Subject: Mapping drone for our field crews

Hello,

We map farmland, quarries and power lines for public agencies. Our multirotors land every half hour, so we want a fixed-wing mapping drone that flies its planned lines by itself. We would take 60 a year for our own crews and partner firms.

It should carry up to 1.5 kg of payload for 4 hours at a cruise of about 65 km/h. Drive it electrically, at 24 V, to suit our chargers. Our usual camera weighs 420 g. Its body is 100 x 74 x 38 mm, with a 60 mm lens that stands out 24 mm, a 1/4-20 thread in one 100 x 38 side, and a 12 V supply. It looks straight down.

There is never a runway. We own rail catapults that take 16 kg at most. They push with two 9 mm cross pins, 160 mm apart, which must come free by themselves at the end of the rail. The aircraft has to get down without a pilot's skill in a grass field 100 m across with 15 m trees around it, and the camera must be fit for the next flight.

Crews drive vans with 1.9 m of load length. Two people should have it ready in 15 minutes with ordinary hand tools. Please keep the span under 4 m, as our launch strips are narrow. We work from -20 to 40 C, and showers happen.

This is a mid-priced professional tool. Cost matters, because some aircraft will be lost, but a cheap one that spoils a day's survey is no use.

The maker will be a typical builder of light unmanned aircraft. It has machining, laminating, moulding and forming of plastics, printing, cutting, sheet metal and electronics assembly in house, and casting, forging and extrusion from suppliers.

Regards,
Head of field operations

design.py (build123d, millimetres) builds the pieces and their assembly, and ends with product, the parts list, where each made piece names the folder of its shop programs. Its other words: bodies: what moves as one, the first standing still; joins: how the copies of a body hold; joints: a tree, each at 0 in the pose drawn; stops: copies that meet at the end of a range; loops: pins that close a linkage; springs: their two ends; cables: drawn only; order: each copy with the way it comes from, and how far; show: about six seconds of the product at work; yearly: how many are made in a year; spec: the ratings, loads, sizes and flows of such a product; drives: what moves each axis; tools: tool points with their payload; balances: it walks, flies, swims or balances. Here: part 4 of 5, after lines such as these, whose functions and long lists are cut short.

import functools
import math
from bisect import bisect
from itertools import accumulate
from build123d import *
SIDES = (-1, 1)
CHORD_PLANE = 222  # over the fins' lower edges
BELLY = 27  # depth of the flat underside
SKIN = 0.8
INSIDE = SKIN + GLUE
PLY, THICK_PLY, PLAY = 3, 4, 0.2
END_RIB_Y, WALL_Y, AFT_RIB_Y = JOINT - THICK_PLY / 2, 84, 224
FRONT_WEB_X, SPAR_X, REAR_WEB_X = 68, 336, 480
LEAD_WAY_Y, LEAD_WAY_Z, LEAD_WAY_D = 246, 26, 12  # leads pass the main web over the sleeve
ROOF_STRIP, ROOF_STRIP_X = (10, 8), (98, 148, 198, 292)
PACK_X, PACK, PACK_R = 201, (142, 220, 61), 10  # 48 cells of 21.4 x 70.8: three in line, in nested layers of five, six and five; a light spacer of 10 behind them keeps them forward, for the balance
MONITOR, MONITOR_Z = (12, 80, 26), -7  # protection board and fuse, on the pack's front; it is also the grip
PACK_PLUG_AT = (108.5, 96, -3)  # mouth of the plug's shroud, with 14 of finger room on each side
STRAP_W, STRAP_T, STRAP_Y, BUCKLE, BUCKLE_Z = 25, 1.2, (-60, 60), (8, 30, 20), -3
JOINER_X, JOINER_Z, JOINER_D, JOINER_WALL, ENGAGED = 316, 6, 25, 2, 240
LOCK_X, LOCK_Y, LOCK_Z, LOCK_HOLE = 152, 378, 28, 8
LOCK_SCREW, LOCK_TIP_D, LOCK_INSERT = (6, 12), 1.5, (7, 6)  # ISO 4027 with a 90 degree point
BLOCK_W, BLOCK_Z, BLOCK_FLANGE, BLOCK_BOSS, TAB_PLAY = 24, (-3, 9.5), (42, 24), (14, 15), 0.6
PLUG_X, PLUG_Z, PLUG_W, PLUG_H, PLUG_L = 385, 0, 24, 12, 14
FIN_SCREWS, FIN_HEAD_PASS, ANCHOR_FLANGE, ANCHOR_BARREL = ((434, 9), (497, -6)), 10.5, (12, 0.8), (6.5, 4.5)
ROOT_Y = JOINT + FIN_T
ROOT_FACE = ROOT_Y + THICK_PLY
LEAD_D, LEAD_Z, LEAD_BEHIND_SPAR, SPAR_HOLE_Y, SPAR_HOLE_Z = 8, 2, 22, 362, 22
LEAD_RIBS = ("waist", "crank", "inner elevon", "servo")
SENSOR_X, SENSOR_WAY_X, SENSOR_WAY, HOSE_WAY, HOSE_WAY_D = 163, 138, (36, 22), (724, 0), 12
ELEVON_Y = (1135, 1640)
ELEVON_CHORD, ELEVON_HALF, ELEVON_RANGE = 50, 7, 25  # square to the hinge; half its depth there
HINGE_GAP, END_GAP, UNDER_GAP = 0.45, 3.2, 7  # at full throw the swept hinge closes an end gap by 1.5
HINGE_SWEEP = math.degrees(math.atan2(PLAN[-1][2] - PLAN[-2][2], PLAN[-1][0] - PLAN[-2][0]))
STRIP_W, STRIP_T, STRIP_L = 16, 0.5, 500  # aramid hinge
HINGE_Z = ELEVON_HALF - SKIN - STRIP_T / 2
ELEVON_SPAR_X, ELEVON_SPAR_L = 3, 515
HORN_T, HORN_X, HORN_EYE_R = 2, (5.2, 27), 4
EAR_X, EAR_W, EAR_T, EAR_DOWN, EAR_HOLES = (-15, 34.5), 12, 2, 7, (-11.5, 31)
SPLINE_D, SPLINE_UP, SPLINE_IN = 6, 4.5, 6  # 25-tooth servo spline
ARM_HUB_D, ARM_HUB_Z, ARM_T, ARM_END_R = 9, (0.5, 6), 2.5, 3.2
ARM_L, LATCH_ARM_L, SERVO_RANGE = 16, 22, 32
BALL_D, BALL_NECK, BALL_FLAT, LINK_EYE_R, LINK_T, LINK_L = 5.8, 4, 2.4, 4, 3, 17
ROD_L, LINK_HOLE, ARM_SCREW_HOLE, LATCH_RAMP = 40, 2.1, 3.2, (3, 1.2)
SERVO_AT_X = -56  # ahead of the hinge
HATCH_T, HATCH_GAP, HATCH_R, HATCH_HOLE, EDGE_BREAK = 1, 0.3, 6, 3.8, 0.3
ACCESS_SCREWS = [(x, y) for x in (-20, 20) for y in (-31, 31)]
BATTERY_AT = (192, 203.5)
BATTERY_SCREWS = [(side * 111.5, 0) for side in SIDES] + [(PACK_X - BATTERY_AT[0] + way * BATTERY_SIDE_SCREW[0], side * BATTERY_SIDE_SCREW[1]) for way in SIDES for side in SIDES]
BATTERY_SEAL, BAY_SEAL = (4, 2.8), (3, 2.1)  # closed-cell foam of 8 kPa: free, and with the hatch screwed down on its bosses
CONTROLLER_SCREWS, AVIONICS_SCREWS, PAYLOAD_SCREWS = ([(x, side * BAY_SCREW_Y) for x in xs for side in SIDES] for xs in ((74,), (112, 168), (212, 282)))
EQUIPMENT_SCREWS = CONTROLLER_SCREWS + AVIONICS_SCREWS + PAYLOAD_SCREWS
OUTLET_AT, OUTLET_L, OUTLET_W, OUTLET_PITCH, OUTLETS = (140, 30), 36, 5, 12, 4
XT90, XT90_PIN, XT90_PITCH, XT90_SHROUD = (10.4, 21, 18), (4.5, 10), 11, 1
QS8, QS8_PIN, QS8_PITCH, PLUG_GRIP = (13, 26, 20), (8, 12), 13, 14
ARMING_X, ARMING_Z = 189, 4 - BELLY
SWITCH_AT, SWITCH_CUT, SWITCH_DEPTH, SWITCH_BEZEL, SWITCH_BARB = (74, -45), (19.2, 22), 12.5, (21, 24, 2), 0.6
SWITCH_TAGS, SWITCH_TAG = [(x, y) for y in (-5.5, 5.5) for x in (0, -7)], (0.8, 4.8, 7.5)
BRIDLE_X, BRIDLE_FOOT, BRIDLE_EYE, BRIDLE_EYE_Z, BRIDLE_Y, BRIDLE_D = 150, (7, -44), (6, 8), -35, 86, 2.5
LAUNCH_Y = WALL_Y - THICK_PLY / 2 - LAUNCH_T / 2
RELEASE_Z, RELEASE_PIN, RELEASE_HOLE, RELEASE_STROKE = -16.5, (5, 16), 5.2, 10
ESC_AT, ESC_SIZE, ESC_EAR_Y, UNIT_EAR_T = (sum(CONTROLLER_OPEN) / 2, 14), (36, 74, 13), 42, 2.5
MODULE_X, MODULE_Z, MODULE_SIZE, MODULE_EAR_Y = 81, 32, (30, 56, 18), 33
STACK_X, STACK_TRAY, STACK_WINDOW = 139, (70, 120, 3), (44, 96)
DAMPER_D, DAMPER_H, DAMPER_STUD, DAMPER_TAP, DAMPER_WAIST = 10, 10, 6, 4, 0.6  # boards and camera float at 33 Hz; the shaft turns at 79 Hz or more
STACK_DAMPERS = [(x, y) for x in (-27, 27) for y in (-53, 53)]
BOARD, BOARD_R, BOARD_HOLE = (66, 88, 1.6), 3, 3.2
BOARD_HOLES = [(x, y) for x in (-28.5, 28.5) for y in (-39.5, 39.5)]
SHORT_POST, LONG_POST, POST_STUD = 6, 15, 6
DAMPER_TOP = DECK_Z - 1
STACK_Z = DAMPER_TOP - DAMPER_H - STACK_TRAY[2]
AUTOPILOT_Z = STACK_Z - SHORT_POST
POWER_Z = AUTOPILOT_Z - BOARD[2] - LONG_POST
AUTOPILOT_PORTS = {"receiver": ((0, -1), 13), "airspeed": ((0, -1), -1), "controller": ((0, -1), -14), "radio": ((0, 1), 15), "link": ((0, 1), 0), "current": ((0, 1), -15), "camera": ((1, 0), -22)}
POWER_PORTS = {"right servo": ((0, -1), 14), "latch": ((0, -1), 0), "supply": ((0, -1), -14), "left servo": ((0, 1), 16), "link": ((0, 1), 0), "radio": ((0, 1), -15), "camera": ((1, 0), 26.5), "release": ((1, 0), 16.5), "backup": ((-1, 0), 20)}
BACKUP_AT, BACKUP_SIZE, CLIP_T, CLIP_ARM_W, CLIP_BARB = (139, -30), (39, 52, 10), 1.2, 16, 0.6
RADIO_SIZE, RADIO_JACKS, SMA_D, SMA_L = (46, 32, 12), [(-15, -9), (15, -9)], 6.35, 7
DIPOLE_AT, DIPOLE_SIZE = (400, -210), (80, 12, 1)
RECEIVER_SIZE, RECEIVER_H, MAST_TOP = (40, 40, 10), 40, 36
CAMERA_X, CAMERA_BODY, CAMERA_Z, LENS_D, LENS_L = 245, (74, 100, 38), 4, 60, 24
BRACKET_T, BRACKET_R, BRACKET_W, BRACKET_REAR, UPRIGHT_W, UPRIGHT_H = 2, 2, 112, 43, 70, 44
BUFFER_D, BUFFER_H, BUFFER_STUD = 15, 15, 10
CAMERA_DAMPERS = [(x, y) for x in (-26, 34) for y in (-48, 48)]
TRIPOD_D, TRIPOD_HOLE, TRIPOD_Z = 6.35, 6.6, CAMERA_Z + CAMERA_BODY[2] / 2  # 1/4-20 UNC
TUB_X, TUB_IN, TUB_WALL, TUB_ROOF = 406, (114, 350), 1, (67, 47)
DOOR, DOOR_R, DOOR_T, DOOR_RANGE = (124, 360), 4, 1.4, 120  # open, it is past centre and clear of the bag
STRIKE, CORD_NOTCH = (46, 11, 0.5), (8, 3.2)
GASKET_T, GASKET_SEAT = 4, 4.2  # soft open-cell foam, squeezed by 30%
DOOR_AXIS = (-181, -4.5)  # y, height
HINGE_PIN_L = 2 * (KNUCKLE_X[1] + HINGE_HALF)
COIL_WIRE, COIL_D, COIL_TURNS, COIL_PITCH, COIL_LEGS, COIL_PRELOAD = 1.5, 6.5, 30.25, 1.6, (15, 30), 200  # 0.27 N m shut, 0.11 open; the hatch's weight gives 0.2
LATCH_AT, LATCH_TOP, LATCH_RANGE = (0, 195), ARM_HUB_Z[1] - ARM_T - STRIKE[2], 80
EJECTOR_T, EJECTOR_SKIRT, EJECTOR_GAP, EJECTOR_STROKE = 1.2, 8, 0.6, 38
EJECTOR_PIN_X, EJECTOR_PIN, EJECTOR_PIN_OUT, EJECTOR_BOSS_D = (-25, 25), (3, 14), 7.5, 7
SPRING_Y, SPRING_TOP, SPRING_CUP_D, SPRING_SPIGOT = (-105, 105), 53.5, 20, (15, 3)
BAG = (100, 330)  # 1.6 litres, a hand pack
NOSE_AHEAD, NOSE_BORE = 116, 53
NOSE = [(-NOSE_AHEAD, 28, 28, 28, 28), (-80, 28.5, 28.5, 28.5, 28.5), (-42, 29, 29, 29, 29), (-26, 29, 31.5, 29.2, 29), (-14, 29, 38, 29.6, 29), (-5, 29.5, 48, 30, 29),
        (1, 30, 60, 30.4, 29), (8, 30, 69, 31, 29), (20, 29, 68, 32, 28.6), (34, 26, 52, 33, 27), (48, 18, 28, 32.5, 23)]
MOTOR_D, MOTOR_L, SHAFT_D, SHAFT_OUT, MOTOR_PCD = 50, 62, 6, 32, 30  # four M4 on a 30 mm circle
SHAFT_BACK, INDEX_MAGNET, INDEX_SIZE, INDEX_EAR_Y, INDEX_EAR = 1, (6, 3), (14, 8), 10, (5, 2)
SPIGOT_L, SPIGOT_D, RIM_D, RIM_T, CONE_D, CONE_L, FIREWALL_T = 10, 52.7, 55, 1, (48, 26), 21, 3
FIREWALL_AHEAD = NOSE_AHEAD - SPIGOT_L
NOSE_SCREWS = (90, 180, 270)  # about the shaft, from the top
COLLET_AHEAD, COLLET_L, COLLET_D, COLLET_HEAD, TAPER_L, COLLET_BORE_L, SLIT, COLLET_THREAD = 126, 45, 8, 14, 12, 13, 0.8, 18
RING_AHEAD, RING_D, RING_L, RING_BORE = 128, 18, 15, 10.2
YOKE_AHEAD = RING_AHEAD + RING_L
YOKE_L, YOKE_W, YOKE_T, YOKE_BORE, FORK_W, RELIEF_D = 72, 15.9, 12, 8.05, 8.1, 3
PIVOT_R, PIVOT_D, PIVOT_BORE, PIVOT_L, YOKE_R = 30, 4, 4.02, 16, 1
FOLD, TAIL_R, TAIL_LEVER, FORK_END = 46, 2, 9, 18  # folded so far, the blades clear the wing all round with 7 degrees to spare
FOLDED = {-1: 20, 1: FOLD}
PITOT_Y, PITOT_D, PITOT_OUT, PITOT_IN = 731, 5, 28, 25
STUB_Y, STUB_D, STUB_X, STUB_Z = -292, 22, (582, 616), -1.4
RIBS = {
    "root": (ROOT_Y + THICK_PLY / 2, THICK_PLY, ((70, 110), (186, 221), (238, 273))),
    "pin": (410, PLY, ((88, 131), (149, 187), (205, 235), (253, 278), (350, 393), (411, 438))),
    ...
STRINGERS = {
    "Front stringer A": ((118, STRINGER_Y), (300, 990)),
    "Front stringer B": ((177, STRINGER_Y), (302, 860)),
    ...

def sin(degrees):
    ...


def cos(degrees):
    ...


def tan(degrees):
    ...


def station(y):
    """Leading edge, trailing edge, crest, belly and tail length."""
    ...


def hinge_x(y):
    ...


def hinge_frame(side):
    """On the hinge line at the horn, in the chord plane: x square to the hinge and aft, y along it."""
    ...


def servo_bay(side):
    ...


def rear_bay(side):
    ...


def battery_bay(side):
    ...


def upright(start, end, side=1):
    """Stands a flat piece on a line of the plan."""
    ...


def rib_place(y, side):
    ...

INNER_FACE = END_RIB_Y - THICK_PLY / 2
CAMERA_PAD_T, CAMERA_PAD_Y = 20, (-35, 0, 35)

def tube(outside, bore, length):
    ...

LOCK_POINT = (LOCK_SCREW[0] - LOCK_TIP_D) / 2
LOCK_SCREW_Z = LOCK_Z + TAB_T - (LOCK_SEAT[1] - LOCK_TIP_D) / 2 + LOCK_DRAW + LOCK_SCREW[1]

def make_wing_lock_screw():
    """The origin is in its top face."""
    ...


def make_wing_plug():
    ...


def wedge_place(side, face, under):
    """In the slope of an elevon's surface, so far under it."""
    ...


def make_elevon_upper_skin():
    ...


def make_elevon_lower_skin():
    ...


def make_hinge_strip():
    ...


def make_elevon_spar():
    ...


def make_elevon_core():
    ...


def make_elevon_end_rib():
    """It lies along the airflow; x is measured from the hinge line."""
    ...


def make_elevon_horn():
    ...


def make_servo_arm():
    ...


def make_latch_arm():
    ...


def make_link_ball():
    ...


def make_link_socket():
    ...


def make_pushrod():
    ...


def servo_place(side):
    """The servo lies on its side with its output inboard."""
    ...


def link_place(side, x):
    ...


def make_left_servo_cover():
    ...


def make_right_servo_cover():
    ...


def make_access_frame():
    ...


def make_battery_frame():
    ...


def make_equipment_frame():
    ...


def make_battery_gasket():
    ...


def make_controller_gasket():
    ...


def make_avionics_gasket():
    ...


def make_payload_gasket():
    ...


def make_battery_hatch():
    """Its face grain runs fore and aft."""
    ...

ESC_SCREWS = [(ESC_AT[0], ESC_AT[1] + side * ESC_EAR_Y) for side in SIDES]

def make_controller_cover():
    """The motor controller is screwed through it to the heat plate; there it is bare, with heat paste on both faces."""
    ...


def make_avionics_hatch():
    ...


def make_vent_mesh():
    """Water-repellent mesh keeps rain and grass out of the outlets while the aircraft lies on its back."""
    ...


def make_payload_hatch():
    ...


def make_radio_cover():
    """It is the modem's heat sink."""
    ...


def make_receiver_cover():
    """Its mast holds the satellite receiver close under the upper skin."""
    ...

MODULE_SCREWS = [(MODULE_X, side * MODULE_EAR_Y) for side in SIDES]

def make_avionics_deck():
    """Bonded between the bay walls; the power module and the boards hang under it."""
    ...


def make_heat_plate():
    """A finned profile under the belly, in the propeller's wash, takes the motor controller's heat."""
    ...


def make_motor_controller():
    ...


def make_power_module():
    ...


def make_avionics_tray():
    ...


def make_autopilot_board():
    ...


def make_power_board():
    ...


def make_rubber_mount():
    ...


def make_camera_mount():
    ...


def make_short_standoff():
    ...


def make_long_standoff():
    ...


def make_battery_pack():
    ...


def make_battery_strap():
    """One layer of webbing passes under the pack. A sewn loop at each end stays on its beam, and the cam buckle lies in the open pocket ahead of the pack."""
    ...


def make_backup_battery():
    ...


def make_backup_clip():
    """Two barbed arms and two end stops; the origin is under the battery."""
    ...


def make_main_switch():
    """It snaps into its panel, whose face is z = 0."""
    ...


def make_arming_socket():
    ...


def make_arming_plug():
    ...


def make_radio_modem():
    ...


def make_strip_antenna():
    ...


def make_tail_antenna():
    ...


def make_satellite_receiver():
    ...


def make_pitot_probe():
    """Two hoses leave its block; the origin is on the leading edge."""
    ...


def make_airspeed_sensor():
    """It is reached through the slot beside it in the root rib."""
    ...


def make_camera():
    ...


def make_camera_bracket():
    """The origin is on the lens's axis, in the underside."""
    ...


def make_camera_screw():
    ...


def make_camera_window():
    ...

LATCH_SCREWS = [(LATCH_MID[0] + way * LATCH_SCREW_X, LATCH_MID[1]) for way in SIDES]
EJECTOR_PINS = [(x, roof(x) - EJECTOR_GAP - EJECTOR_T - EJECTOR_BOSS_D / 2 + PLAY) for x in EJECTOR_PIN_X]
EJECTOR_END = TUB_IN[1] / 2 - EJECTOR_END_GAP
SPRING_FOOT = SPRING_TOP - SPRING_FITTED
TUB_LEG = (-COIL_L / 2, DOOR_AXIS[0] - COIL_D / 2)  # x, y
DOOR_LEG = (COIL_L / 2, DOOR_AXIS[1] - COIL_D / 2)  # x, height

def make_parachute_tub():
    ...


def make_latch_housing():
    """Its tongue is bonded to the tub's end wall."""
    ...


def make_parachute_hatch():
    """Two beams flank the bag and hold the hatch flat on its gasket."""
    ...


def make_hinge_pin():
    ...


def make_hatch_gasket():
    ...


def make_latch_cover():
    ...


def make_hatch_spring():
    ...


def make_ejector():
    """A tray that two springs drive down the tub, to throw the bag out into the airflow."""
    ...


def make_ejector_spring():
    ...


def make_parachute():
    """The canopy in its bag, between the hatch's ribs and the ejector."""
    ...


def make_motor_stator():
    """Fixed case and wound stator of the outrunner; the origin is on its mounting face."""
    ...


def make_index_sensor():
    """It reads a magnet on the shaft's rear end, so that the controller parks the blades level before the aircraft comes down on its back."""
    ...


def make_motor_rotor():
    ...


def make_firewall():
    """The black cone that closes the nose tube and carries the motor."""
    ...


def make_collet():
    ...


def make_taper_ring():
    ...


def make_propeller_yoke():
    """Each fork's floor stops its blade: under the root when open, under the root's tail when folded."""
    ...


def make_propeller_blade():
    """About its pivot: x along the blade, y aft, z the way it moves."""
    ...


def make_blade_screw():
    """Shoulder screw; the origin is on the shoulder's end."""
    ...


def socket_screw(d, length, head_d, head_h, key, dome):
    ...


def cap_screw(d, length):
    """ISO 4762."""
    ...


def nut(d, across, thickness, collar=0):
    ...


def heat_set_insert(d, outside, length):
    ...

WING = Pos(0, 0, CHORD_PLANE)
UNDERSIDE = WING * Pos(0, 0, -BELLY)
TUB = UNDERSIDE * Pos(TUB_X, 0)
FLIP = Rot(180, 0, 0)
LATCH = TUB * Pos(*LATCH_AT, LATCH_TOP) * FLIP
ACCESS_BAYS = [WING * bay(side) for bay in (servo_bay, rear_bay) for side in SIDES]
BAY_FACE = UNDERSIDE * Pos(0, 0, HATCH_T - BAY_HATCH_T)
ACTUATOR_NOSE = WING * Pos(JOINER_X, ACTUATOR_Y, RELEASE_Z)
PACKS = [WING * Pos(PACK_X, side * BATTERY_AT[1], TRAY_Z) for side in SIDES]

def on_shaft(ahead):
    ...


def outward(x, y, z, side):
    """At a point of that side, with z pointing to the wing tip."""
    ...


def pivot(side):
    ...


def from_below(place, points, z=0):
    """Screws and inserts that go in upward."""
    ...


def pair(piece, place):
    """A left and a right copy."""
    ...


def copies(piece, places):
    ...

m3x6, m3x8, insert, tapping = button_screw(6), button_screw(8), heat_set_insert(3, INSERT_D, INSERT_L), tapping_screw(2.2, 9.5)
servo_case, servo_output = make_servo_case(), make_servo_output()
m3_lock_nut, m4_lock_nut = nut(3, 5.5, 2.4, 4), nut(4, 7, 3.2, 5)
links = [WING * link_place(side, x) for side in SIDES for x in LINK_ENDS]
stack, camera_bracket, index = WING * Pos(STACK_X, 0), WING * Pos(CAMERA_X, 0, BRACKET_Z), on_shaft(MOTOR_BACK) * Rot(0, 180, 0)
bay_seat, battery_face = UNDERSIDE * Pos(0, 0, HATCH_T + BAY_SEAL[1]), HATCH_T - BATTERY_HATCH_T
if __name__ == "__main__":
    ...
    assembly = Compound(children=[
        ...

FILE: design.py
        *pair(heat_set_insert(LOCK_SCREW[0], *LOCK_INSERT), lambda side: WING * Pos(LOCK_X, side * LOCK_Y, LOCK_Z + BLOCK_BOSS[1])),  # Lock insert
        *pair(make_wing_lock_screw(), lambda side: WING * Pos(LOCK_X, side * LOCK_Y, LOCK_SCREW_Z)),  # Wing lock screw
        *pair(make_wing_plug(), lambda side: outward(PLUG_X, ROOT_FACE, PLUG_Z, side) * FLIP),  # Wing plug
        WING * Pos(station(PITOT_Y)[0], PITOT_Y) * make_pitot_probe(),  # Pitot probe-1
        outward(SENSOR_X, ROOT_FACE, 0, 1) * make_airspeed_sensor(),  # Airspeed sensor-1
        WING * Pos(STUB_X[0], STUB_Y, STUB_Z) * Rot(0, 90, 0) * make_tail_antenna(),  # Tail antenna-1
        *pair(make_elevon_upper_skin(), lambda side: WING * wedge_place(side, 1, SKIN / 2)),  # Elevon upper skin
        *pair(make_elevon_lower_skin(), lambda side: WING * wedge_place(side, -1, SKIN / 2)),  # Elevon lower skin
        *pair(make_hinge_strip(), lambda side: WING * wedge_place(side, 1, SKIN + STRIP_T / 2)),  # Hinge strip
        *pair(make_elevon_spar(), lambda side: WING * hinge_frame(side) * upright((ELEVON_SPAR_X, 0), (ELEVON_SPAR_X, 1)) * Pos(side * ELEVON_SPAR_X * tan(HINGE_SWEEP), 0)),  # Elevon spar
        *copies(make_elevon_core(), [WING * hinge_frame(side) * Pos(0, way * HORN_T / 2) * Rot(-90 * way, 0, 0) for side in SIDES for way in SIDES]),  # Elevon core
        *copies(make_elevon_end_rib(), [WING * Pos(hinge_x(y), 0) * rib_place(y, side) for side in SIDES for y in (ELEVON_Y[0] + END_GAP + PLY / 2, ELEVON_Y[1] - END_GAP - PLY / 2)]),  # Elevon end rib
        *pair(make_elevon_horn(), lambda side: WING * hinge_frame(side) * Rot(90, 0, 0)),  # Elevon horn
        *pair(servo_case, lambda side: WING * servo_place(side)),  # Servo case
        LATCH * servo_case,  # Servo case-3
        *pair(servo_output, lambda side: WING * servo_place(side)),  # Servo output
        LATCH * servo_output,  # Servo output-3
        *pair(make_servo_arm(), lambda side: WING * servo_place(side) * Rot(0, 0, -90 * side)),  # Servo arm
        LATCH * Rot(0, 0, 90) * make_latch_arm(),  # Latch arm-1
        *copies(m3x6, [place * Pos(0, 0, ARM_HUB_Z[1]) for place in (WING * servo_place(-1), WING * servo_place(1), LATCH)]),  # Arm screw
        *copies(tapping, [place * Pos(x, 0, -EAR_DOWN) for place in (WING * servo_place(-1), WING * servo_place(1), LATCH) for x in EAR_HOLES]),  # Servo screw
        WING * servo_bay(-1) * make_left_servo_cover(),  # Left servo cover-1
        WING * servo_bay(1) * make_right_servo_cover(),  # Right servo cover-1
        *copies(make_link_ball(), links),  # Link ball
        *copies(make_link_socket(), [link * Rot(0, 0, 180 * k) for k, link in enumerate(links)]),  # Link socket
        *copies(cap_screw(2, 12), [link * Pos(0, 0, BALL_FLAT) for link in links]),  # Link screw
        *copies(nut(2, 4, 1.6, 2.2), [link * Pos(0, 0, -BALL_NECK - eye) * FLIP for link, eye in zip(links, 2 * (ARM_T, HORN_T))]),  # Link nut
        *pair(make_pushrod(), lambda side: WING * link_place(side, (SERVO_AT_X + ROD_L) / 2) * Rot(0, 90, 0)),  # Pushrod
        *copies(nut(3, 5.5, 2.4), [link * Rot(0, 0, 180 * k) * Pos(LINK_L, 0) * Rot(0, 90, 0) for k, link in enumerate(links)]),  # Pushrod nut
        *copies(make_access_frame(), ACCESS_BAYS),  # Access frame
        *copies(insert, [place for bay in ACCESS_BAYS for place in from_below(bay, ACCESS_SCREWS, INSIDE)]),  # Access insert
        *copies(m3x6, [place for bay in ACCESS_BAYS for place in from_below(bay, ACCESS_SCREWS)]),  # Access screw
        WING * rear_bay(-1) * make_radio_cover(),  # Radio cover-1
        WING * rear_bay(-1) * Pos(0, 0, HATCH_T) * make_radio_modem(),  # Radio modem-1
        UNDERSIDE * Pos(*DIPOLE_AT, INSIDE) * make_strip_antenna(),  # Strip antenna-1
        WING * rear_bay(1) * make_receiver_cover(),  # Receiver cover-1
        WING * rear_bay(1) * Pos(0, 0, RECEIVER_H) * make_satellite_receiver(),  # Satellite receiver-1
        *pair(make_battery_frame(), lambda side: WING * battery_bay(side)),  # Battery frame
        *copies(insert, [place for side in SIDES for place in from_below(WING * battery_bay(side), BATTERY_SCREWS, INSIDE)]),  # Battery insert
        *pair(make_battery_gasket(), lambda side: WING * battery_bay(side) * Pos(0, 0, HATCH_T + BATTERY_SEAL[1])),  # Battery gasket
        *pair(make_battery_hatch(), lambda side: WING * battery_bay(side) * Pos(0, 0, battery_face)),  # Battery hatch
        *copies(m3x6, [place for side in SIDES for place in from_below(WING * battery_bay(side), BATTERY_SCREWS, battery_face)]),  # Battery hatch screw
        *copies(make_battery_pack(), PACKS),  # Battery pack
        *copies(make_battery_strap(), [pack * Pos(0, y) for pack in PACKS for y in STRAP_Y]),  # Battery strap
        UNDERSIDE * make_equipment_frame(),  # Equipment frame-1
        *copies(insert, from_below(UNDERSIDE, EQUIPMENT_SCREWS, INSIDE)),  # Equipment insert
        bay_seat * make_controller_gasket(),  # Controller gasket-1
        bay_seat * make_avionics_gasket(),  # Avionics gasket-1
        bay_seat * make_payload_gasket(),  # Payload gasket-1
        *copies(m3x6, from_below(UNDERSIDE, CONTROLLER_SCREWS) + from_below(BAY_FACE, AVIONICS_SCREWS + PAYLOAD_SCREWS)),  # Equipment hatch screw
        BAY_FACE * make_avionics_hatch(),  # Avionics hatch-1
        UNDERSIDE * Pos(*OUTLET_AT, HATCH_T) * make_vent_mesh(),  # Vent mesh-1
        UNDERSIDE * Pos(*BACKUP_AT, HATCH_T + CLIP_T) * make_backup_clip(),  # Backup clip-1
        UNDERSIDE * Pos(*BACKUP_AT, HATCH_T + CLIP_T) * make_backup_battery(),  # Backup battery-1
        UNDERSIDE * Pos(SWITCH_AT) * FLIP * make_main_switch(),  # Main switch-1
        WING * Pos(ARMING_X, 0, ARMING_Z) * make_arming_socket(),  # Arming socket-1
        WING * Pos(ARMING_X, 0, ARMING_Z) * make_arming_plug(),  # Arming plug-1
        WING * make_avionics_deck(),  # Avionics deck-1
        *copies(insert, from_below(stack, STACK_DAMPERS, DAMPER_TOP) + from_below(WING, MODULE_SCREWS, MODULE_Z)),  # Deck insert
        UNDERSIDE * make_controller_cover(),  # Controller cover-1
        UNDERSIDE * Pos(ESC_AT) * Plane.YZ.location * make_heat_plate(),  # Heat plate-1
        UNDERSIDE * Pos(*ESC_AT, HATCH_T) * make_motor_controller(),  # Motor controller-1
        WING * Pos(MODULE_X, 0, MODULE_Z) * FLIP * make_power_module(),  # Power module-1
        *copies(m3x8, [UNDERSIDE * Pos(x, y, HATCH_T + UNIT_EAR_T) for x, y in ESC_SCREWS]),  # Controller screw
        *copies(m3x6, from_below(WING, MODULE_SCREWS, MODULE_Z - UNIT_EAR_T)),  # Module screw
        *copies(make_rubber_mount(), [stack * Pos(x, y, DAMPER_TOP - DAMPER_H) for x, y in STACK_DAMPERS]),  # Rubber mount
        stack * Pos(0, 0, STACK_Z) * make_avionics_tray(),  # Avionics tray-1
        *copies(m3x6, from_below(stack, STACK_DAMPERS, STACK_Z)),  # Tray screw
        *copies(make_short_standoff(), from_below(stack, BOARD_HOLES, STACK_Z)),  # Short standoff
        stack * Pos(0, 0, AUTOPILOT_Z) * FLIP * make_autopilot_board(),  # Autopilot board-1
        *copies(make_long_standoff(), from_below(stack, BOARD_HOLES, AUTOPILOT_Z - BOARD[2])),  # Long standoff
        stack * Pos(0, 0, POWER_Z) * FLIP * make_power_board(),  # Power board-1
        *copies(m3x6, from_below(stack, BOARD_HOLES, POWER_Z - BOARD[2])),  # Board screw
        BAY_FACE * make_payload_hatch(),  # Payload hatch-1
        UNDERSIDE * Pos(CAMERA_X, 0, HATCH_T) * make_camera_window(),  # Camera window-1
        *copies(make_camera_mount(), [camera_bracket * Pos(x, y, -BUFFER_H) for x, y in CAMERA_DAMPERS]),  # Camera mount
        *copies(socket_screw(4, 5, 7.6, 2.2, 2.5, True), from_below(BAY_FACE * Pos(CAMERA_X, 0), CAMERA_DAMPERS)),  # Mount screw
        camera_bracket * make_camera_bracket(),  # Camera bracket-1
        *copies(m4_lock_nut, [camera_bracket * Pos(x, y, BRACKET_T) for x, y in CAMERA_DAMPERS]),  # Mount nut
        WING * Pos(CAMERA_X, 0, CAMERA_Z) * make_camera(),  # Camera-1
        WING * Pos(CAMERA_X - CAMERA_BODY[0] / 2 - BRACKET_T, 0, TRIPOD_Z) * Rot(0, -90, 0) * make_camera_screw(),  # Camera screw-1
        TUB * make_parachute_tub(),  # Parachute tub-1
        TUB * make_latch_housing(),  # Latch housing-1
        TUB * make_ejector(),  # Ejector-1
        *copies(tube(EJECTOR_PIN[0], 0, EJECTOR_PIN[1]), [TUB * Pos(x, side * (EJECTOR_END + EJECTOR_PIN_OUT), z) * Rot(90 * side, 0, 0) for side in SIDES for x, z in EJECTOR_PINS]),  # Ejector pin
        *copies(make_ejector_spring(), [TUB * Pos(0, y, SPRING_FOOT) for y in SPRING_Y]),  # Ejector spring
        TUB * Pos(0, 0, GASKET_SEAT) * FLIP * make_hatch_gasket(),  # Hatch gasket-1
        TUB * Pos(0, *DOOR_AXIS) * make_hatch_spring(),  # Hatch spring-1
        TUB * make_parachute(),  # Parachute-1
        TUB * make_parachute_hatch(),  # Parachute hatch-1
        TUB * Pos(-HINGE_PIN_L / 2, *DOOR_AXIS) * Rot(0, 90, 0) * make_hinge_pin(),  # Hinge pin-1
        TUB * make_latch_cover(),  # Latch cover-1
        *copies(insert, from_below(TUB, LATCH_SCREWS, HATCH_T)),  # Latch insert
        *copies(m3x6, from_below(TUB, LATCH_SCREWS)),  # Latch cover screw
        on_shaft(FIREWALL_AHEAD) * make_firewall(),  # Firewall-1
        *copies(m3x6, [WING * Pos(SPIGOT_L / 2 - NOSE_AHEAD, 0) * Rot(angle, 0, 0) * Pos(0, 0, NOSE[0][1] + 0.05) for angle in NOSE_SCREWS]),  # Nose screw
        on_shaft(FIREWALL_AHEAD) * make_motor_stator(),  # Motor stator-1
        on_shaft(FIREWALL_AHEAD) * make_motor_rotor(),  # Motor rotor-1
        *copies(cap_screw(4, 8), [on_shaft(FIREWALL_AHEAD + FIREWALL_T) * Rot(0, 0, angle) * Pos(MOTOR_PCD / 2, 0) for angle in range(0, 360, 90)]),  # Motor screw, thread lock
        index * Pos(0, 0, SHAFT_BACK) * tube(INDEX_MAGNET[0], 0, INDEX_MAGNET[1]),  # Index magnet-1
        index * make_index_sensor(),  # Index sensor-1
        *pair(cap_screw(2, 5), lambda side: index * Pos(0, side * INDEX_EAR_Y, INDEX_EAR[1])),  # Index screw
        on_shaft(COLLET_AHEAD) * make_collet(),  # Collet-1
        on_shaft(RING_AHEAD) * make_taper_ring(),  # Taper ring-1
        on_shaft(YOKE_AHEAD) * make_propeller_yoke(),  # Propeller yoke-1
        on_shaft(YOKE_AHEAD + YOKE_T) * nut(8, 13, 6.8),  # Propeller nut, thread lock-1
        *pair(make_propeller_blade(), lambda side: pivot(side) * Rot(0, 0, FOLDED[side])),  # Propeller blade
        *pair(make_blade_screw(), lambda side: pivot(side) * Pos(0, 0, YOKE_W / 2 - PIVOT_L)),  # Blade screw
        *pair(m3_lock_nut, lambda side: pivot(side) * Pos(0, 0, YOKE_W / 2 - PIVOT_L) * FLIP),  # Blade nut
    ])

# ================================================================ The product

GREY, NYLON, STAINLESS, BLACK = "#c2ccd3 paint", "#d8d8d2 plastic", "stainless steel", "black anodised"
UP, DOWN, FORE, AFT = [0, 0, 1], [0, 0, -1], [-1, 0, 0], [1, 0, 0]
HAND = {-1: "left", 1: "right"}
MAIN_D, PHASE_D, PACK_D, CORE_D = 7, 6.5, 5.5, 1.4  # silicone wire of 10, 8, 6 and 0.5 mm2
THIN_CORE_D = 1  # AWG 26, 0.13 mm2: the thickest wire that a JST GH contact takes
SERVO_LEAD, SUPPLY_LEAD = ("brown", "red", "orange"), ("black", "red")


def made(material, finish, *names, **more):
    return {name: {"folder": name.lower().replace(" ", "_"), "material": material, "finish": finish, **more} for name in names}


def standard(code, *names):
    return {name: {"bought": code, "finish": STAINLESS} for name in names}


def unit(what, material, finish, grams, *threads):
    return {"bought": what, "material": material, "finish": finish, "grams": grams, **({"threads": list(threads)} if threads else {})}


def thread(male, d, pitch, start, end):
    return {"male": male, "d": d, "pitch": pitch, "from": start, "to": end}


def carbon(what, grams):
    return unit(f"carbon fibre {what}", "carbon fibre", "black plastic", grams)


def at(place, x=0, y=0, z=0):
    return [round(v, 3) for v in (place * Pos(x, y, z)).position]


def way(place, x=0, y=0, z=0):
    return [round(v, 5) for v in (place * Pos(x, y, z)).position - place.position]


def numbered(name, first, last=None):
    return [f"{name}-{k}" for k in range(first, (last or first) + 1)]


def of(side, *names, each=1):
    """That side's copies: the left ones are numbered first."""
    return [f"{name}-{k + 1 + each * (side > 0)}" for name in names for k in range(each)]


def handed(side, name):
    return f"{HAND[side].title()} {name}-1"


def put(names, source=None, travel=40):
    return {"put": [names] if isinstance(names, str) else names, **({"from": source, "travel": travel} if source else {})}


def group(name, source, travel, *moves):
    """Built aside, then put on."""
    return [{"group": name, "steps": [step for move in moves for step in (move if isinstance(move, list) else [move])]}, put(f"@{name}", source, travel)]


def glued(piece, *others):
    """Epoxy in the frame, polyurethane under the skins. Mesh, gaskets, clip, sensors, antenna and modem are on adhesive tape"""
    return [[piece, other, "glue"] for other in others]


def pressed(piece, *others):
    """Inserts are heat-set, servo arms sit on splines under a screw, and plugs hold by their sprung contacts"""
    return [[other, piece, "press"] for other in others]


SERVO = "brushless wing servo 15 mm, steel gears, magnetic encoder, 7.4 V, 1.2 N m"
MOTOR = "brushless outrunner motor in a fixed case, 50 x 62, 380 KV, 24 V 2000 W, shaft 6"
BALL_LINK = "ball link M3, bore 2"
LINEAR_SERVO = "micro linear servo, stroke 10, self-locking, splash-proof, 6.5 V, 100 N"
INNER_RIBS, OUTER_RIBS = ("Pin rib", "Joiner rib", "Waist rib", "Crank rib"), ("Inner elevon rib", "Servo rib", "Outer elevon rib")
CRUSH_RIBS, TAIL_FOAM = ("Front crush rib", "Middle crush rib", "Rear crush rib"), ["Long tail web-1", "Short tail web-1"]
ROOF_FOAM = [*numbered("Roof strip", 1, len(ROOF_STRIP_X)), *numbered("Camera pad", 1, len(CAMERA_PAD_Y))]
BAY_GASKETS, FORK = ["Controller gasket-1", "Avionics gasket-1", "Payload gasket-1"], ["Release cheek-1", "Release spacer-1", "Release cheek-2"]

# Plywood is varnished birch aircraft ply, the hinge strip aramid; the foam is rigid in cores, webs, strips and stringers, expanded polypropylene in crush ribs
# and wall pads, microcellular polyurethane in the camera pad, and soft in the gaskets
pieces = {
    **made("ASA", GREY, "Centre upper skin", "Centre lower skin", "Left upper skin", "Left lower skin", "Right upper skin", "Right lower skin",
           "Elevon upper skin", "Elevon lower skin", "Latch cover", "Release cover"),
    **made("plywood", "#ee3a05 paint", "Fin"),
    **made("plywood", "plywood", "Main web", "Rear web", "Front web", "Bay wall", "Aft rib", "End rib", "Battery tray", "Tray beam", "Pack stop",
           "Root rib", *INNER_RIBS, *OUTER_RIBS, "Inner spar web", "Outer spar web", "Hinge web"),
    **made("plywood", GREY, "Elevon spar", "Elevon end rib", "Battery hatch"),
    **made("PA12", GREY, "Nose tube", "Left wing tip", "Right wing tip", "Left servo cover", "Right servo cover", "Receiver cover", "Parachute hatch", "Parachute tub", "Latch housing", "Equipment frame",
           "Release housing"),
    **made("PA12", NYLON, "Access frame", "Battery frame", "Avionics deck", "Lock block", "Backup clip", "Nose frame", "Pin bush", "Ejector"),
    **made("aluminium 5052-H32", "aluminium", "Avionics tray", "Camera bracket"),
    **made("aluminium 5052-H32", GREY, "Payload hatch", "Radio cover", "Avionics hatch", "Controller cover"),
    **made("aluminium 6061-T6", "aluminium", "Lock tab"),
    **made("aluminium 6063-T6", "anodised aluminium", "Heat plate"),
    **made("aluminium 7075-T6", "anodised aluminium", "Launch lug", "Bridle lug", "Release cheek", "Release spacer", "Spar splice", "Taper ring", "Propeller yoke"),
    **made("aluminium 7075-T6", BLACK, "Collet", threads=[thread(True, COLLET_D, 1.25, [0, 0, COLLET_L], [0, 0, COLLET_L - COLLET_THREAD])]),
    **made("aluminium 6061-T6", BLACK, "Firewall"),
    **made("phenolic laminate", "#4a4a40 plastic", "Elevon horn"),
    **made("foam", "white foam", "Elevon core", *STRINGERS, *CRUSH_RIBS, "Wall pad", "Roof strip", "Long tail web", "Short tail web"),
    **made("foam", "black foam", "Hatch gasket", "Battery gasket", "Controller gasket", "Avionics gasket", "Payload gasket", "Camera pad"),
    **made("fabric", "black fabric", "Vent mesh"),
    **made("fabric", "#d6b94a fabric", "Hinge strip"),
    **made("stainless spring steel 301", STAINLESS, "Hatch spring", flexible=True),
    **made("stainless steel 304", STAINLESS, "Ejector spring"),
    **made("FR4", "green", "Autopilot board", "Power board"),
    "Joiner sleeve": carbon("tube 28 x 25.1", 122),
    "Wing joiner": carbon("tube 25 x 21", 109),
    "Hinge pin": carbon("rod 4", 2.3),
    "Incidence pin": carbon("rod 8", 12),
    **{f"{hand} {face} cap": carbon("strip 10 x 1", 11) for hand in ("Left", "Right") for face in ("upper", "lower")},
    "Outer cap": carbon("strip 10 x 1", 12),
    **{f"{hand} {part} tape": unit("woven glass tape, 110 g/m2", "glass fibre", "#dfe6d8 fabric", grams) for hand in ("Left", "Right") for part, grams in (("centre", 3), ("panel", 11))},
    "Motor stator": unit(MOTOR, "aluminium", BLACK, 255, *[thread(False, 4, 0.7, [x, y, 0], [x, y, -6.5]) for a in range(0, 360, 90) for x, y in [(round(MOTOR_PCD / 2 * cos(a)), round(MOTOR_PCD / 2 * sin(a)))]],
                         *[thread(False, 2, 0.4, [0, side * INDEX_EAR_Y, -MOTOR_L], [0, side * INDEX_EAR_Y, 4 - MOTOR_L]) for side in SIDES]),
    "Index sensor": unit("on-axis magnetic encoder, 5 V, splash-proof", "PBT", "black plastic", 3),
    "Index magnet": {"bought": "MAGNET 6x3", "finish": STAINLESS},  # magnetised across its diameter
    "Motor rotor": unit(MOTOR, "steel", "steel", 135),
    "Propeller blade": unit("folding propeller blade 17 x 12, carbon, root 8 with folding stop, bore 4", "carbon fibre", "#26262c plastic", 20),
    "Blade screw": unit("shoulder screw 4 x 16, M3, 12.9", "alloy steel 12.9", "blackened steel", 2.7, thread(True, 3, 0.5, [0, 0, 0], [0, 0, -5])),
    "Motor controller": unit("brushless motor controller 24 V 150 A with brake and propeller parking, base-cooled, splash-proof", "aluminium", "#202a60 plastic", 105),
    "Power module": unit("power module 24 V with 150 A fuse, 5 A fused tap and Hall current sensor", "PBT", "black plastic", 45),
    "Arming socket": unit("socket QS8, 150 A", "PA6", "black plastic", 16),
    "Arming plug": unit("anti-spark shorting plug QS8, 150 A", "PA6", "red plastic", 20),
    "Battery socket": unit("anti-spark socket XT90, female, 90 A", "PA6", "yellow plastic", 8),
    "Battery plug": unit("shrouded plug XT90, male, 90 A", "PA6", "yellow plastic", 8),
    "Lead grommet": unit("push-in rubber grommet 8 x 5 for a 3 mm panel", "rubber", "black rubber", 0.5),

    "Battery pack": unit("lithium-ion battery 6S8P 21700, 21.6 V 40 Ah, with protection, thermistor, 10 W heater with thermostat, and 80 A fuse", "lithium-ion cells", "#2f62b5 plastic", 3630),
    "Battery strap": unit("webbing strap 25 mm with cam buckle and sewn end loops", "fabric", "black fabric", 15),
    "Backup battery": unit("lithium iron phosphate backup battery 9.9 V 0.45 Ah with protection and thermistor", "lithium-ion cells", "silver plastic", 42),
    "Main switch": unit("sealed rocker switch 21 x 24, cut-out 19.2 x 22, 2-pole, 6 A", "PA6", "black plastic", 6.5),
    "Servo case": unit(SERVO, "aluminium", "#b02020 paint", 38),
    "Servo output": unit(SERVO, "steel", "steel", 2, thread(False, 3, 0.5, [0, 0, SPLINE_UP], [0, 0, SPLINE_UP - 6])),
    "Release case": unit(LINEAR_SERVO, "PA6", "black plastic", 25),
    "Release rod": unit(LINEAR_SERVO, "aluminium", "aluminium", 3),
    "Anchor nut": unit("self-locking anchor nut M4, for bonding", "stainless steel", STAINLESS, 1.3, thread(False, 4, 0.7, [0, 0, 0], [0, 0, ANCHOR_BARREL[1]])),
    "Servo arm": unit("servo arm 25T, 16 mm", "aluminium", BLACK, 1.2),
    "Latch arm": unit("servo arm 25T, 22 mm", "aluminium", BLACK, 1.5),
    "Link ball": unit(BALL_LINK, "stainless steel", STAINLESS, 0.6),
    "Link socket": unit(BALL_LINK, "PA6", "black plastic", 0.4, thread(False, 3, 0.5, [LINK_L, 0, 0], [LINK_L - 10, 0, 0])),
    "Wing socket": unit("blind-mate wing socket, 8 poles, 5 A", "PBT", "black plastic", 5),
    "Wing plug": unit("blind-mate wing plug, 8 poles, 5 A", "PBT", "black plastic", 5),
    "Pitot probe": unit("pitot-static probe 5 mm with hose block", "aluminium", "white paint", 7),
    "Airspeed sensor": unit("digital airspeed sensor, 5 V", "PBT", "black plastic", 4),
    "Satellite receiver": unit("satellite receiver with patch antenna and compass, 5 V", "FR4", "#b07a45 plastic", 22),
    "Radio modem": unit("data-link radio modem 12 V 6 W", "aluminium", "aluminium", 45),
    "Strip antenna": unit("flat dipole antenna 80 x 12, self-adhesive", "FR4", "black plastic", 3),
    "Tail antenna": unit("telemetry antenna in a radome, on a stalk with MMCX jack", "ABS", "#c2ccd3 plastic", 9),
    "Camera": unit("mapping camera with 35 mm lens, 12 V 6 W", "magnesium", "black plastic", 420,
                   thread(False, TRIPOD_D, 1.27, [-CAMERA_BODY[0] / 2, 0, TRIPOD_Z - CAMERA_Z], [7 - CAMERA_BODY[0] / 2, 0, TRIPOD_Z - CAMERA_Z])),
    "Camera screw": unit("camera screw 1/4-20 x 8", "stainless steel", STAINLESS, 4, thread(True, TRIPOD_D, 1.27, [0, 0, 0], [0, 0, -8])),
    "Camera window": unit("glass window 56 x 1.5", "glass", "clear", 9),
    "Rubber mount": unit("silicone gel vibration mount 10 x 10, 1.5 N/mm, M3 stud and tapped hole", "silicone", "black rubber", 2,
                         thread(False, 3, 0.5, [0, 0, 0], [0, 0, DAMPER_TAP]), thread(True, 3, 0.5, [0, 0, DAMPER_H], [0, 0, DAMPER_H + DAMPER_STUD])),
    "Camera mount": unit("silicone gel vibration mount 15 x 15, 5 N/mm, male-female M4", "silicone", "black rubber", 6.5,
                         thread(False, 4, 0.7, [0, 0, 0], [0, 0, DAMPER_TAP]), thread(True, 4, 0.7, [0, 0, BUFFER_H], [0, 0, BUFFER_H + BUFFER_STUD])),
    **{name: unit(f"male-female hexagon standoff M3 x {length} + 6", "brass", "brass", round(0.2 * length, 1), thread(True, 3, 0.5, [0, 0, 0], [0, 0, -POST_STUD]),
                  thread(False, 3, 0.5, [0, 0, length], [0, 0, length - min(length - 1, 7)])) for name, length in (("Short standoff", SHORT_POST), ("Long standoff", LONG_POST))},
    "Parachute": unit("annular parachute 3 m, Cd 2.2, in its bag, with a two-leg front riser and a rear riser", "fabric", "orange fabric", 440),  # 4.1 m/s at 16 kg
    **standard("INSERT M3x4", "Access insert", "Battery insert", "Equipment insert", "Deck insert", "Latch insert", "Release insert"),
    **standard("INSERT M6x6", "Lock insert"),
    **standard("ISO7380 M3x6", "Arm screw", "Access screw", "Battery hatch screw", "Equipment hatch screw", "Module screw", "Tray screw", "Board screw", "Latch cover screw", "Release cover screw", "Nose screw"),
    **standard("ISO7380 M3x8", "Controller screw"),
    **standard("ISO7380 M4x16", "Fin screw"),
    **standard("ISO7380 M4x5", "Mount screw"),
    **standard("TAPPING 2.2x9.5", "Servo screw", "Release case screw"),
    **standard("TAPPING 2.9x13", "Frame screw"),
    **standard("ISO4762 M2x12", "Link screw"),
    **standard("ISO4762 M2x5", "Index screw"),
    **standard("ISO10511 M2", "Link nut"),
    **standard("ISO4762 M4x8", "Motor screw, thread lock"),
    **standard("ISO4762 M4x16", "Lug screw"),
    **standard("ISO7089 M4", "Lug washer", "Fin washer"),
    **standard("ISO10511 M4", "Lug nut", "Mount nut"),
    **standard("ISO10511 M3", "Blade nut"),
    **standard("ISO4032 M8", "Propeller nut, thread lock"),
    **standard("ISO2338 4x10", "Fin dowel"),
    **standard("ISO2338 3x14", "Ejector pin"),
    **standard("ISO2338 5x16", "Release pin"),
    **standard("ROD M3x40", "Pushrod"),
    **standard("ISO4032 M3", "Pushrod nut"),
    "Wing lock screw": unit("cone-point set screw ISO 4027 M6 x 12", "stainless steel", "blackened steel", 2, thread(True, LOCK_SCREW[0], 1, [0, 0, 0], [0, 0, LOCK_POINT - LOCK_SCREW[1]])),
}

bodies = {
    "frame": [],
    "propeller": ["Motor rotor-1", "Index magnet-1", "Collet-1", "Taper ring-1", "Propeller yoke-1", "Propeller nut, thread lock-1", *numbered("Blade screw", 1, 2), *numbered("Blade nut", 1, 2)],
    "latch": ["Servo output-3", "Latch arm-1", "Arm screw-3"],
    "hatch": ["Parachute hatch-1"],
    "ejector": ["Ejector-1", *numbered("Ejector pin", 1, 4)],
    "parachute": ["Parachute-1"],
    "release": ["Release rod-1", "Release pin-1"],
}
HATCH_OPEN = {"latch": LATCH_RANGE, "hatch": DOOR_RANGE}
joints = [
    {"name": "propeller", "type": "hinge", "on": "frame", "moves": "propeller", "at": at(on_shaft(FIREWALL_AHEAD)), "axis": FORE},
    {"name": "latch", "type": "hinge", "on": "frame", "moves": "latch", "at": at(LATCH), "axis": UP, "range": [0, LATCH_RANGE]},
    {"name": "hatch", "type": "hinge", "on": "frame", "moves": "hatch", "at": at(TUB, 0, *DOOR_AXIS), "axis": FORE, "range": [0, DOOR_RANGE],
     "after": {"latch": LATCH_RANGE}, "lifted": True, "holds_by": ["Latch arm-1", "Parachute hatch-1"]},
    {"name": "ejector", "type": "slide", "on": "frame", "moves": "ejector", "at": at(TUB, z=SPRING_FOOT), "axis": DOWN, "range": [0, EJECTOR_STROKE], "after": HATCH_OPEN, "lifted": True},
    {"name": "parachute", "type": "slide", "on": "ejector", "moves": "parachute", "at": at(TUB, z=SPRING_FOOT), "axis": DOWN, "range": [0, TUB_ROOF[0]], "after": HATCH_OPEN,
     "comes_out": True, "loose": True},  # the bag only lies in the tub
    {"name": "release", "type": "slide", "on": "frame", "moves": "release", "at": at(ACTUATOR_NOSE), "axis": [0, -1, 0], "range": [0, RELEASE_STROKE]},
]
stops = [
    {"joint": "hatch", "at": DOOR_RANGE, "between": ["Parachute hatch-1", "Parachute tub-1"]},
    *[{"joint": "ejector", "at": end, "between": ["Ejector pin-1", "Parachute tub-1"]} for end in (0, EJECTOR_STROKE)],
    *[{"joint": "release", "at": end, "between": ["Release rod-1", "Release case-1"]} for end in (0, RELEASE_STROKE)],
]
springs = [
    {"copy": "Hatch spring-1", "from": ["frame", at(TUB, *TUB_LEG, DOOR_AXIS[1] + COIL_LEGS[0])], "to": ["hatch", at(TUB, DOOR_LEG[0], DOOR_AXIS[0] + COIL_LEGS[1], DOOR_LEG[1])]},
    *[{"copy": f"Ejector spring-{k + 1}", "from": ["frame", at(TUB, 0, y, SPRING_TOP)], "to": ["ejector", at(TUB, 0, y, SPRING_FOOT)]} for k, y in enumerate(SPRING_Y)],
]
drives = [
    {"joint": "propeller", "by": ["Motor stator-1", "Motor rotor-1"], "rated": 2.4, "peak": 2.7, "speed": 7400 * 6, "brake": False},
    {"joint": "latch", "by": ["Servo case-3", "Servo output-3"], "rated": 1.2, "peak": 1.2, "speed": 460, "brake": False},
    {"joint": "release", "by": ["Release case-1", "Release rod-1"], "rated": 60, "peak": 100, "speed": 8, "brake": False},
]
loops = []
joins = [
    *glued("Centre upper skin-1", "Centre lower skin-1", "Main web-1", "Rear web-1", "Nose tube-1", "Nose frame-1", "Parachute tub-1", *TAIL_FOAM, *ROOF_FOAM),
    *glued("Nose frame-1", "Nose tube-1"),
    *glued("Rear web-1", "Tail antenna-1"),
    *glued("Centre lower skin-1", "Main web-1", "Rear web-1", "Nose tube-1", "Nose frame-1", "Equipment frame-1", "Parachute tub-1", "Latch housing-1", "Release housing-1", "Strip antenna-1",
           *TAIL_FOAM, *numbered("Access frame", 3, 4)),
    *glued("Equipment frame-1", "Arming socket-1", *BAY_GASKETS),
    *[join for backing in ("Joiner sleeve-1", "Main web-1") for join in glued(backing, *FORK)],
    *glued("Release spacer-1", *numbered("Release cheek", 1, 2)),
    *glued("Release housing-1", *numbered("Release cheek", 1, 2)),
    *glued("Release rod-1", "Release pin-1"),
    *pressed("Release housing-1", *numbered("Release insert", 1, 2)),
    *glued("Motor rotor-1", "Index magnet-1"),
    *pressed("Arming socket-1", "Arming plug-1"),
    *glued("Parachute tub-1", "Hatch gasket-1", "Latch housing-1", "Hinge pin-1"),
    *glued("Ejector-1", *numbered("Ejector pin", 1, 4)),
    *glued("Avionics hatch-1", "Backup clip-1", "Vent mesh-1"),
    ["Backup battery-1", "Backup clip-1", "snap"],
    ["Main switch-1", "Controller cover-1", "snap"],
    *glued("Payload hatch-1", "Camera window-1"),
    *glued("Radio cover-1", "Radio modem-1"),
    *glued("Receiver cover-1", "Satellite receiver-1"),
    *glued("Waist rib-2", "Pitot probe-1"),
    *glued("Root rib-2", "Airspeed sensor-1"),
    *[join for k in range(4) for join in pressed(f"Access frame-{k + 1}", *numbered("Access insert", 4 * k + 1, 4 * k + 4))],
    *pressed("Equipment frame-1", *numbered("Equipment insert", 1, len(EQUIPMENT_SCREWS))),
    *pressed("Avionics deck-1", *numbered("Deck insert", 1, 6)),
    *pressed("Latch housing-1", *numbered("Latch insert", 1, 2)),
    *pressed("Latch arm-1", "Servo output-3"),
    ["Collet-1", "Motor rotor-1", "clamp"],  # the nut draws the slit taper into the ring; no screw crosses the slit
]

for side, hand in HAND.items():
    hinge, blade = WING * hinge_frame(side), of(side, "Propeller blade")[0]
    along = way(hinge, y=1)
    balls, sockets, link_screws, link_nuts = (of(side, name, each=2) for name in ("Link ball", "Link socket", "Link screw", "Link nut"))
    end_rib, wall, root, inner_web, outer_web, top, bottom = of(side, "End rib", "Bay wall", "Root rib", "Inner spar web", "Outer spar web", "Elevon upper skin", "Elevon lower skin")
    tray, beams, splices, outer_caps = *of(side, "Battery tray"), *[of(side, name, each=2) for name in ("Tray beam", "Spar splice", "Outer cap")]
    elevon = [*of(side, "Elevon spar", "Elevon horn"), *of(side, "Elevon core", "Elevon end rib", each=2)]
    bodies |= {
        f"{hand} blade": [blade],
        f"{hand} servo": [*of(side, "Servo output", "Servo arm", "Arm screw"), balls[0], link_screws[0], link_nuts[0]],
        f"{hand} pushrod": [*of(side, "Pushrod"), *of(side, "Pushrod nut", each=2), *sockets],
        f"{hand} elevon": [top, bottom, *elevon, balls[1], link_screws[1], link_nuts[1]],
    }
    joints += [
        {"name": f"{hand} blade", "type": "hinge", "on": "propeller", "moves": f"{hand} blade", "at": at(pivot(side)), "axis": [0, 0, -side],
         "range": [-FOLDED[side], FOLD - FOLDED[side]], "holds_by": "load"},
        {"name": f"{hand} servo", "type": "hinge", "on": "frame", "moves": f"{hand} servo", "at": at(WING * servo_place(side)), "axis": along, "range": [-SERVO_RANGE, SERVO_RANGE]},
        {"name": f"{hand} pushrod", "type": "hinge", "on": f"{hand} servo", "moves": f"{hand} pushrod", "at": at(WING * link_place(side, SERVO_AT_X)), "axis": along},
        {"name": f"{hand} elevon", "type": "hinge", "on": "frame", "moves": f"{hand} elevon", "at": at(hinge, z=HINGE_Z), "axis": along,
         "range": [-ELEVON_RANGE, ELEVON_RANGE], "flexes": of(side, "Hinge strip")[0]},
    ]
    stops += [{"joint": f"{hand} blade", "at": angle - FOLDED[side], "between": [blade, "Propeller yoke-1"]} for angle in (0, FOLD)]
    loops += [{"between": [f"{hand} pushrod", f"{hand} elevon"], "at": at(WING * link_place(side, 0)), "axis": along}]
    drives += [{"joint": f"{hand} servo", "by": of(side, "Servo case", "Servo output"), "rated": 1.2, "peak": 1.2, "speed": 460, "brake": False}]
    joins += [
        *[join for shell in ("Centre upper skin-1", "Centre lower skin-1") for join in glued(shell, end_rib, wall, handed(side, "centre tape"), *of(side, "Aft rib", "Front web"))],
        *glued(handed(side, "centre tape"), end_rib, wall),
        *glued(*of(side, "Wall pad"), wall, "Centre upper skin-1"),
        *glued(*of(side, "Battery frame"), "Centre lower skin-1", wall, end_rib, *of(side, "Battery gasket")),
        *[join for rib in of(side, *CRUSH_RIBS) for join in glued(rib, "Centre upper skin-1", tray)],
        *[join for beam in beams for join in glued(beam, tray, wall, end_rib)],
        *[join for stop in of(side, "Pack stop", each=2) for join in glued(stop, beams[1], "Joiner sleeve-1")],
        *glued(end_rib, "Main web-1", "Rear web-1", "Joiner sleeve-1", tray, *of(side, "Front web", "Pin bush", "Lock tab", "Wing socket"), *of(side, "Fin dowel", "Anchor nut", each=2)),
        *glued(wall, "Main web-1", "Joiner sleeve-1", "Avionics deck-1", "Nose frame-1", tray, *of(side, "Front web", "Launch lug", "Bridle lug", "Battery plug")),
        *pressed(*of(side, "Battery socket", "Battery plug")),
        *pressed(*of(side, "Lock block", "Lock insert")),
        *[[ring, rib, "snap"] for ring, rib in zip(of(side, "Lead grommet", each=4), of(side, *[f"{name.capitalize()} rib" for name in LEAD_RIBS]))],
        *glued(*of(side, "Aft rib"), "Main web-1", "Rear web-1"),
        *pressed(*of(side, "Battery frame"), *of(side, "Battery insert", each=6)),
        *[[strap, piece, "tie"] for strap in of(side, "Battery strap", each=2) for piece in (*of(side, "Battery pack"), *beams)],  # drawn tight by the buckle
        *glued(root, inner_web, *of(side, "Wing joiner", "Incidence pin", "Lock block", "Wing plug")),
        *glued(inner_web, *of(side, *INNER_RIBS), *splices, handed(side, "upper cap"), handed(side, "lower cap")),
        *glued(outer_web, *of(side, "Crank rib", *OUTER_RIBS), *splices, *outer_caps),
        *[join for face, splice, cap in zip(("upper", "lower"), splices, outer_caps) for join in glued(splice, cap, handed(side, f"{face} cap"), *of(side, "Crank rib"))],
        *glued(*of(side, "Wing joiner"), *of(side, "Pin rib", "Joiner rib")),
        *glued(*of(side, "Incidence pin", "Pin rib")),
        *[join for face, cap in zip(("upper", "lower"), outer_caps)
          for join in glued(handed(side, f"{face} skin"), root, cap, handed(side, f"{face} cap"), handed(side, "wing tip"), handed(side, "panel tape"), *of(side, *INNER_RIBS, *OUTER_RIBS, *STRINGERS, "Hinge web"))],
        *glued(handed(side, "panel tape"), root),
        *glued(handed(side, "lower skin"), handed(side, "upper skin"), *of(side, "Access frame")),
        *glued(*of(side, "Hinge strip"), handed(side, "upper skin"), top),
        *glued(bottom, top, *elevon),
        *glued(top, *elevon[2:]),
        *pressed(*of(side, "Servo arm", "Servo output")),
    ]

# Supply rails; the 24 V system gives 25.2 V full, 21.6 V nominal and 19 V near the end
#   21.6 V, 96 A rated and 110 A peak: both packs (80 A fuse and 90 A plug each, 55 A at the peak) in parallel > power module (150 A fuse, current sensor)
#               > arming plug (150 A) > motor controller (150 A) > three motor phases. Pulling the arming plug cuts the drive.
#   21.6 V, 4 A peak: power module's fused tap > main switch, first pole > power board, which has four converters:
#     7.4 V, 5 A: both elevon servos (2.2 A each at the stall), each behind its own fuse and through its wing connector
#     12 V, 1 A:  radio modem and camera
#     5 V, 1 A:   autopilot board (link cable), and from there satellite receiver, airspeed sensor and current sensor
#     6.5 V, 3 A: the latch servo (2 A at the stall) and the canopy's release servo (0.5 A), and nothing else. The servos' pulses come over the link cable.
#   9.9 V, 2 A: backup battery > main switch, second pole > power board, where a diode lets it feed the last two converters if the packs fail.
#   With the switch off and the arming plug out, nothing draws current. All batteries are charged outside the aircraft.
#   Signals to the autopilot board: motor controller, current sensor, receiver, airspeed, radio, camera trigger.
#   No brake: the controller brakes the motor, and holds the blades level by the index sensor, which it feeds with 5 V.
#   Plugs, all JST: on the autopilot board GH with 3 pins (current), 4 (airspeed), 5 (controller), 6 (receiver), 7 (radio), 8 (camera) and 9 (link);
#               on the power board XH 4 (supply), XH 2 (backup), XH 3 (elevons), XA 3 (latch), PH 2 (radio), PH 3 (camera), GH 3 (release) and GH 9 (link).


def cable(d, finish, *points):
    """Through points in wing coordinates."""
    points = [Vector(point) + Vector(0, 0, CHORD_PLANE) for point in points]
    ways = [((b - p).normalized() + (p - a).normalized() if a != p != b else b - a).normalized() for a, p, b in zip(points[:1] + points, points, points[1:] + points[-1:])]
    return {"d": d, "finish": finish if " " in finish else f"{finish} rubber", "through": [["frame", [round(v, 1) for v in p], [round(v, 3) for v in w]] for p, w in zip(points, ways)]}


def cores(colours, *points, d=CORE_D):
    """Single cores that run one above the other."""
    return [cable(d, colour, *[(x, y, z + d * (k - (len(colours) - 1) / 2)) for x, y, z in points]) for k, colour in enumerate(colours)]


def port(ports, name, z):
    """Out of a socket on a board that hangs upside down."""
    (x, y), along = ports[name]
    return [(STACK_X + (x * (BOARD[0] / 2 + out) or along), -(y * (BOARD[1] / 2 + out) or along), z - BOARD[2] - 2) for out in (-2, 6)]


def autopilot(name):
    return port(AUTOPILOT_PORTS, name, AUTOPILOT_Z)


def power(name):
    return port(POWER_PORTS, name, POWER_Z)


def aft_run(side, lane):
    """Along the bay wall and through it, over the sleeve and through the main web."""
    near, x, y = 63 + 4 * lane, JOINER_X + 9 - 4 * lane, LEAD_WAY_Y + 5 * lane - 7.5
    points = [(190, near, 22), (216, near, 34), (276, near, 35), (x - 26, near + 4, 35), (x - 20, WALL_Y, 35), (x - 6, 106, 33), (x, 130, 31), (x, y - 30, 29), (x + 3, y - 8, 27), (SPAR_X, y, LEAD_WAY_Z), (SPAR_X + 8, y, LEAD_WAY_Z - 1)]
    return [(x, side * y, z) for x, y, z in points]


def to_wing_socket(side, x):
    return [(358 + x, side * 266, 14), (370 + x / 2, side * 288, 3), (PLUG_X + x, side * 303, PLUG_Z), (PLUG_X + x, side * (INNER_FACE + THICK_PLY - PLUG_L), PLUG_Z)]


def from_wing_plug(side, x):
    return [(PLUG_X + x, side * (ROOT_Y + PLUG_L), PLUG_Z), (PLUG_X + x - 8, side * RIBS["pin"][0], LEAD_Z), (368 + x, side * RIBS["joiner"][0], LEAD_Z)]


CONTROLLER_TOP, MODULE_END = HATCH_T + ESC_SIZE[2] - BELLY, MODULE_SIZE[1] / 2


def pack_leads(side, colour, up):
    """From the pack round a slack bow in the front pocket to its socket, and from the plug in the wall to the power module."""
    (x, y, z), pole, close, front = PACK_PLUG_AT, up * XT90_PITCH / 2, up * (PACK_D / 2 + PLAY), PACK_X - PACK[0] / 2 - MONITOR[0]
    to_socket = [*[(front + 18 * cos(a), BATTERY_AT[1] + 12 + 18 * sin(a), MONITOR_Z + close) for a in (90, 105, 135, 180)], (97, 180, z + close), (x - 2, y + 42, z + pole), (x, y + PLUG_GRIP, z + pole)]
    to_module = [(x, y - XT90[2], z + pole), (x - 2, 67, z + 3 + 0.8 * pole), (97, 46, 14 + 1.2 * close), (91, MODULE_END, 21 + close)]
    return [cable(PACK_D, colour, *[(x, side * y, z) for x, y, z in points]) for points in (to_socket, to_module)]


def from_arming_socket(side):
    points = [(ARMING_X, QS8_PITCH / 2, ARMING_Z + QS8[2]), (ARMING_X, 9, 7), (ARMING_X, 24, 16), (188, 43, 9), (178, 58, -7), (154, 65, -15), (116, 66, -15)]
    return [(x, side * y, z) for x, y, z in points]


def camera_loop(side, z):
    """Slack to lower the camera clear of the belly; the plug is on its side."""
    points = [(204, 54, z), (230, 56, z), (268, 56, z), (277, 56, z + 9), (268, 56, z + 18), (244, 56, z + 18), (236, CAMERA_BODY[1] / 2, z + 18)]
    return [(x, side * y, z) for x, y, z in points]


def from_backup_battery(k):
    """A loop that lets the avionics hatch come down with its battery."""
    return [(152 + 3 * k, BACKUP_AT[1] + BACKUP_SIZE[1] / 2, -18), (157 + 3 * k, 20, -20), (148 + 2 * k, 43 + 2 * k, -20), (126 - 2 * k, 45 + 2 * k, -20), (114 - 3 * k, 24, -19), (111 - 3 * k, 0, -17)]


def switch_tag(k):
    x, y, z = at(UNDERSIDE * Pos(SWITCH_AT) * FLIP, *SWITCH_TAGS[k], -SWITCH_DEPTH - SWITCH_TAG[2])
    return [(x, y, z - CHORD_PLANE), (x + 3, y + 1.5 * (k % 2), z - CHORD_PLANE + 4 + 2 * (k % 2))]


def radio_jack(k):
    x, y, z = at(rear_bay(-1), *RADIO_JACKS[k], HATCH_T + RADIO_SIZE[2] + SMA_L)
    return [(x, y, z), (x, y, z + 6)]


UNDER_BELLY = -BELLY - BRIDLE_D / 2 - HATCH_GAP


def from_bag(y):
    """Out of the bag and through a notch in the hatch; a cord is taped along the belly from there, and peels off as the canopy opens."""
    notch = TUB_X - DOOR[0] / 2 + CORD_NOTCH[0] - CORD_NOTCH[1] / 2 + 0.3
    return [(TUB_X - BAG[0] / 2, y, 14), (notch + 0.5, y, 10), *[(notch, y, z) for z in (4, -10, 3 - BELLY)], (notch - 0.5, y, -BELLY), *[(notch - x, y, UNDER_BELLY) for x in (6, 11, 18)]]


def front_leg(side):
    link = [(BRIDLE_X + x, LAUNCH_Y + out, BRIDLE_EYE_Z + z) for x, out, z in ((6, 5.5, 1), (0, 0, 0), (5, -5, -2), (17, -4, -6), (21, 1, -3), (16, 5, 2))]
    return cable(BRIDLE_D, "yellow fabric", *[(x, side * y, z) for x, y, z in (*from_bag(BRIDLE_Y), *[(BRIDLE_X + x, BRIDLE_Y, UNDER_BELLY) for x in (60, 44)], *link)])
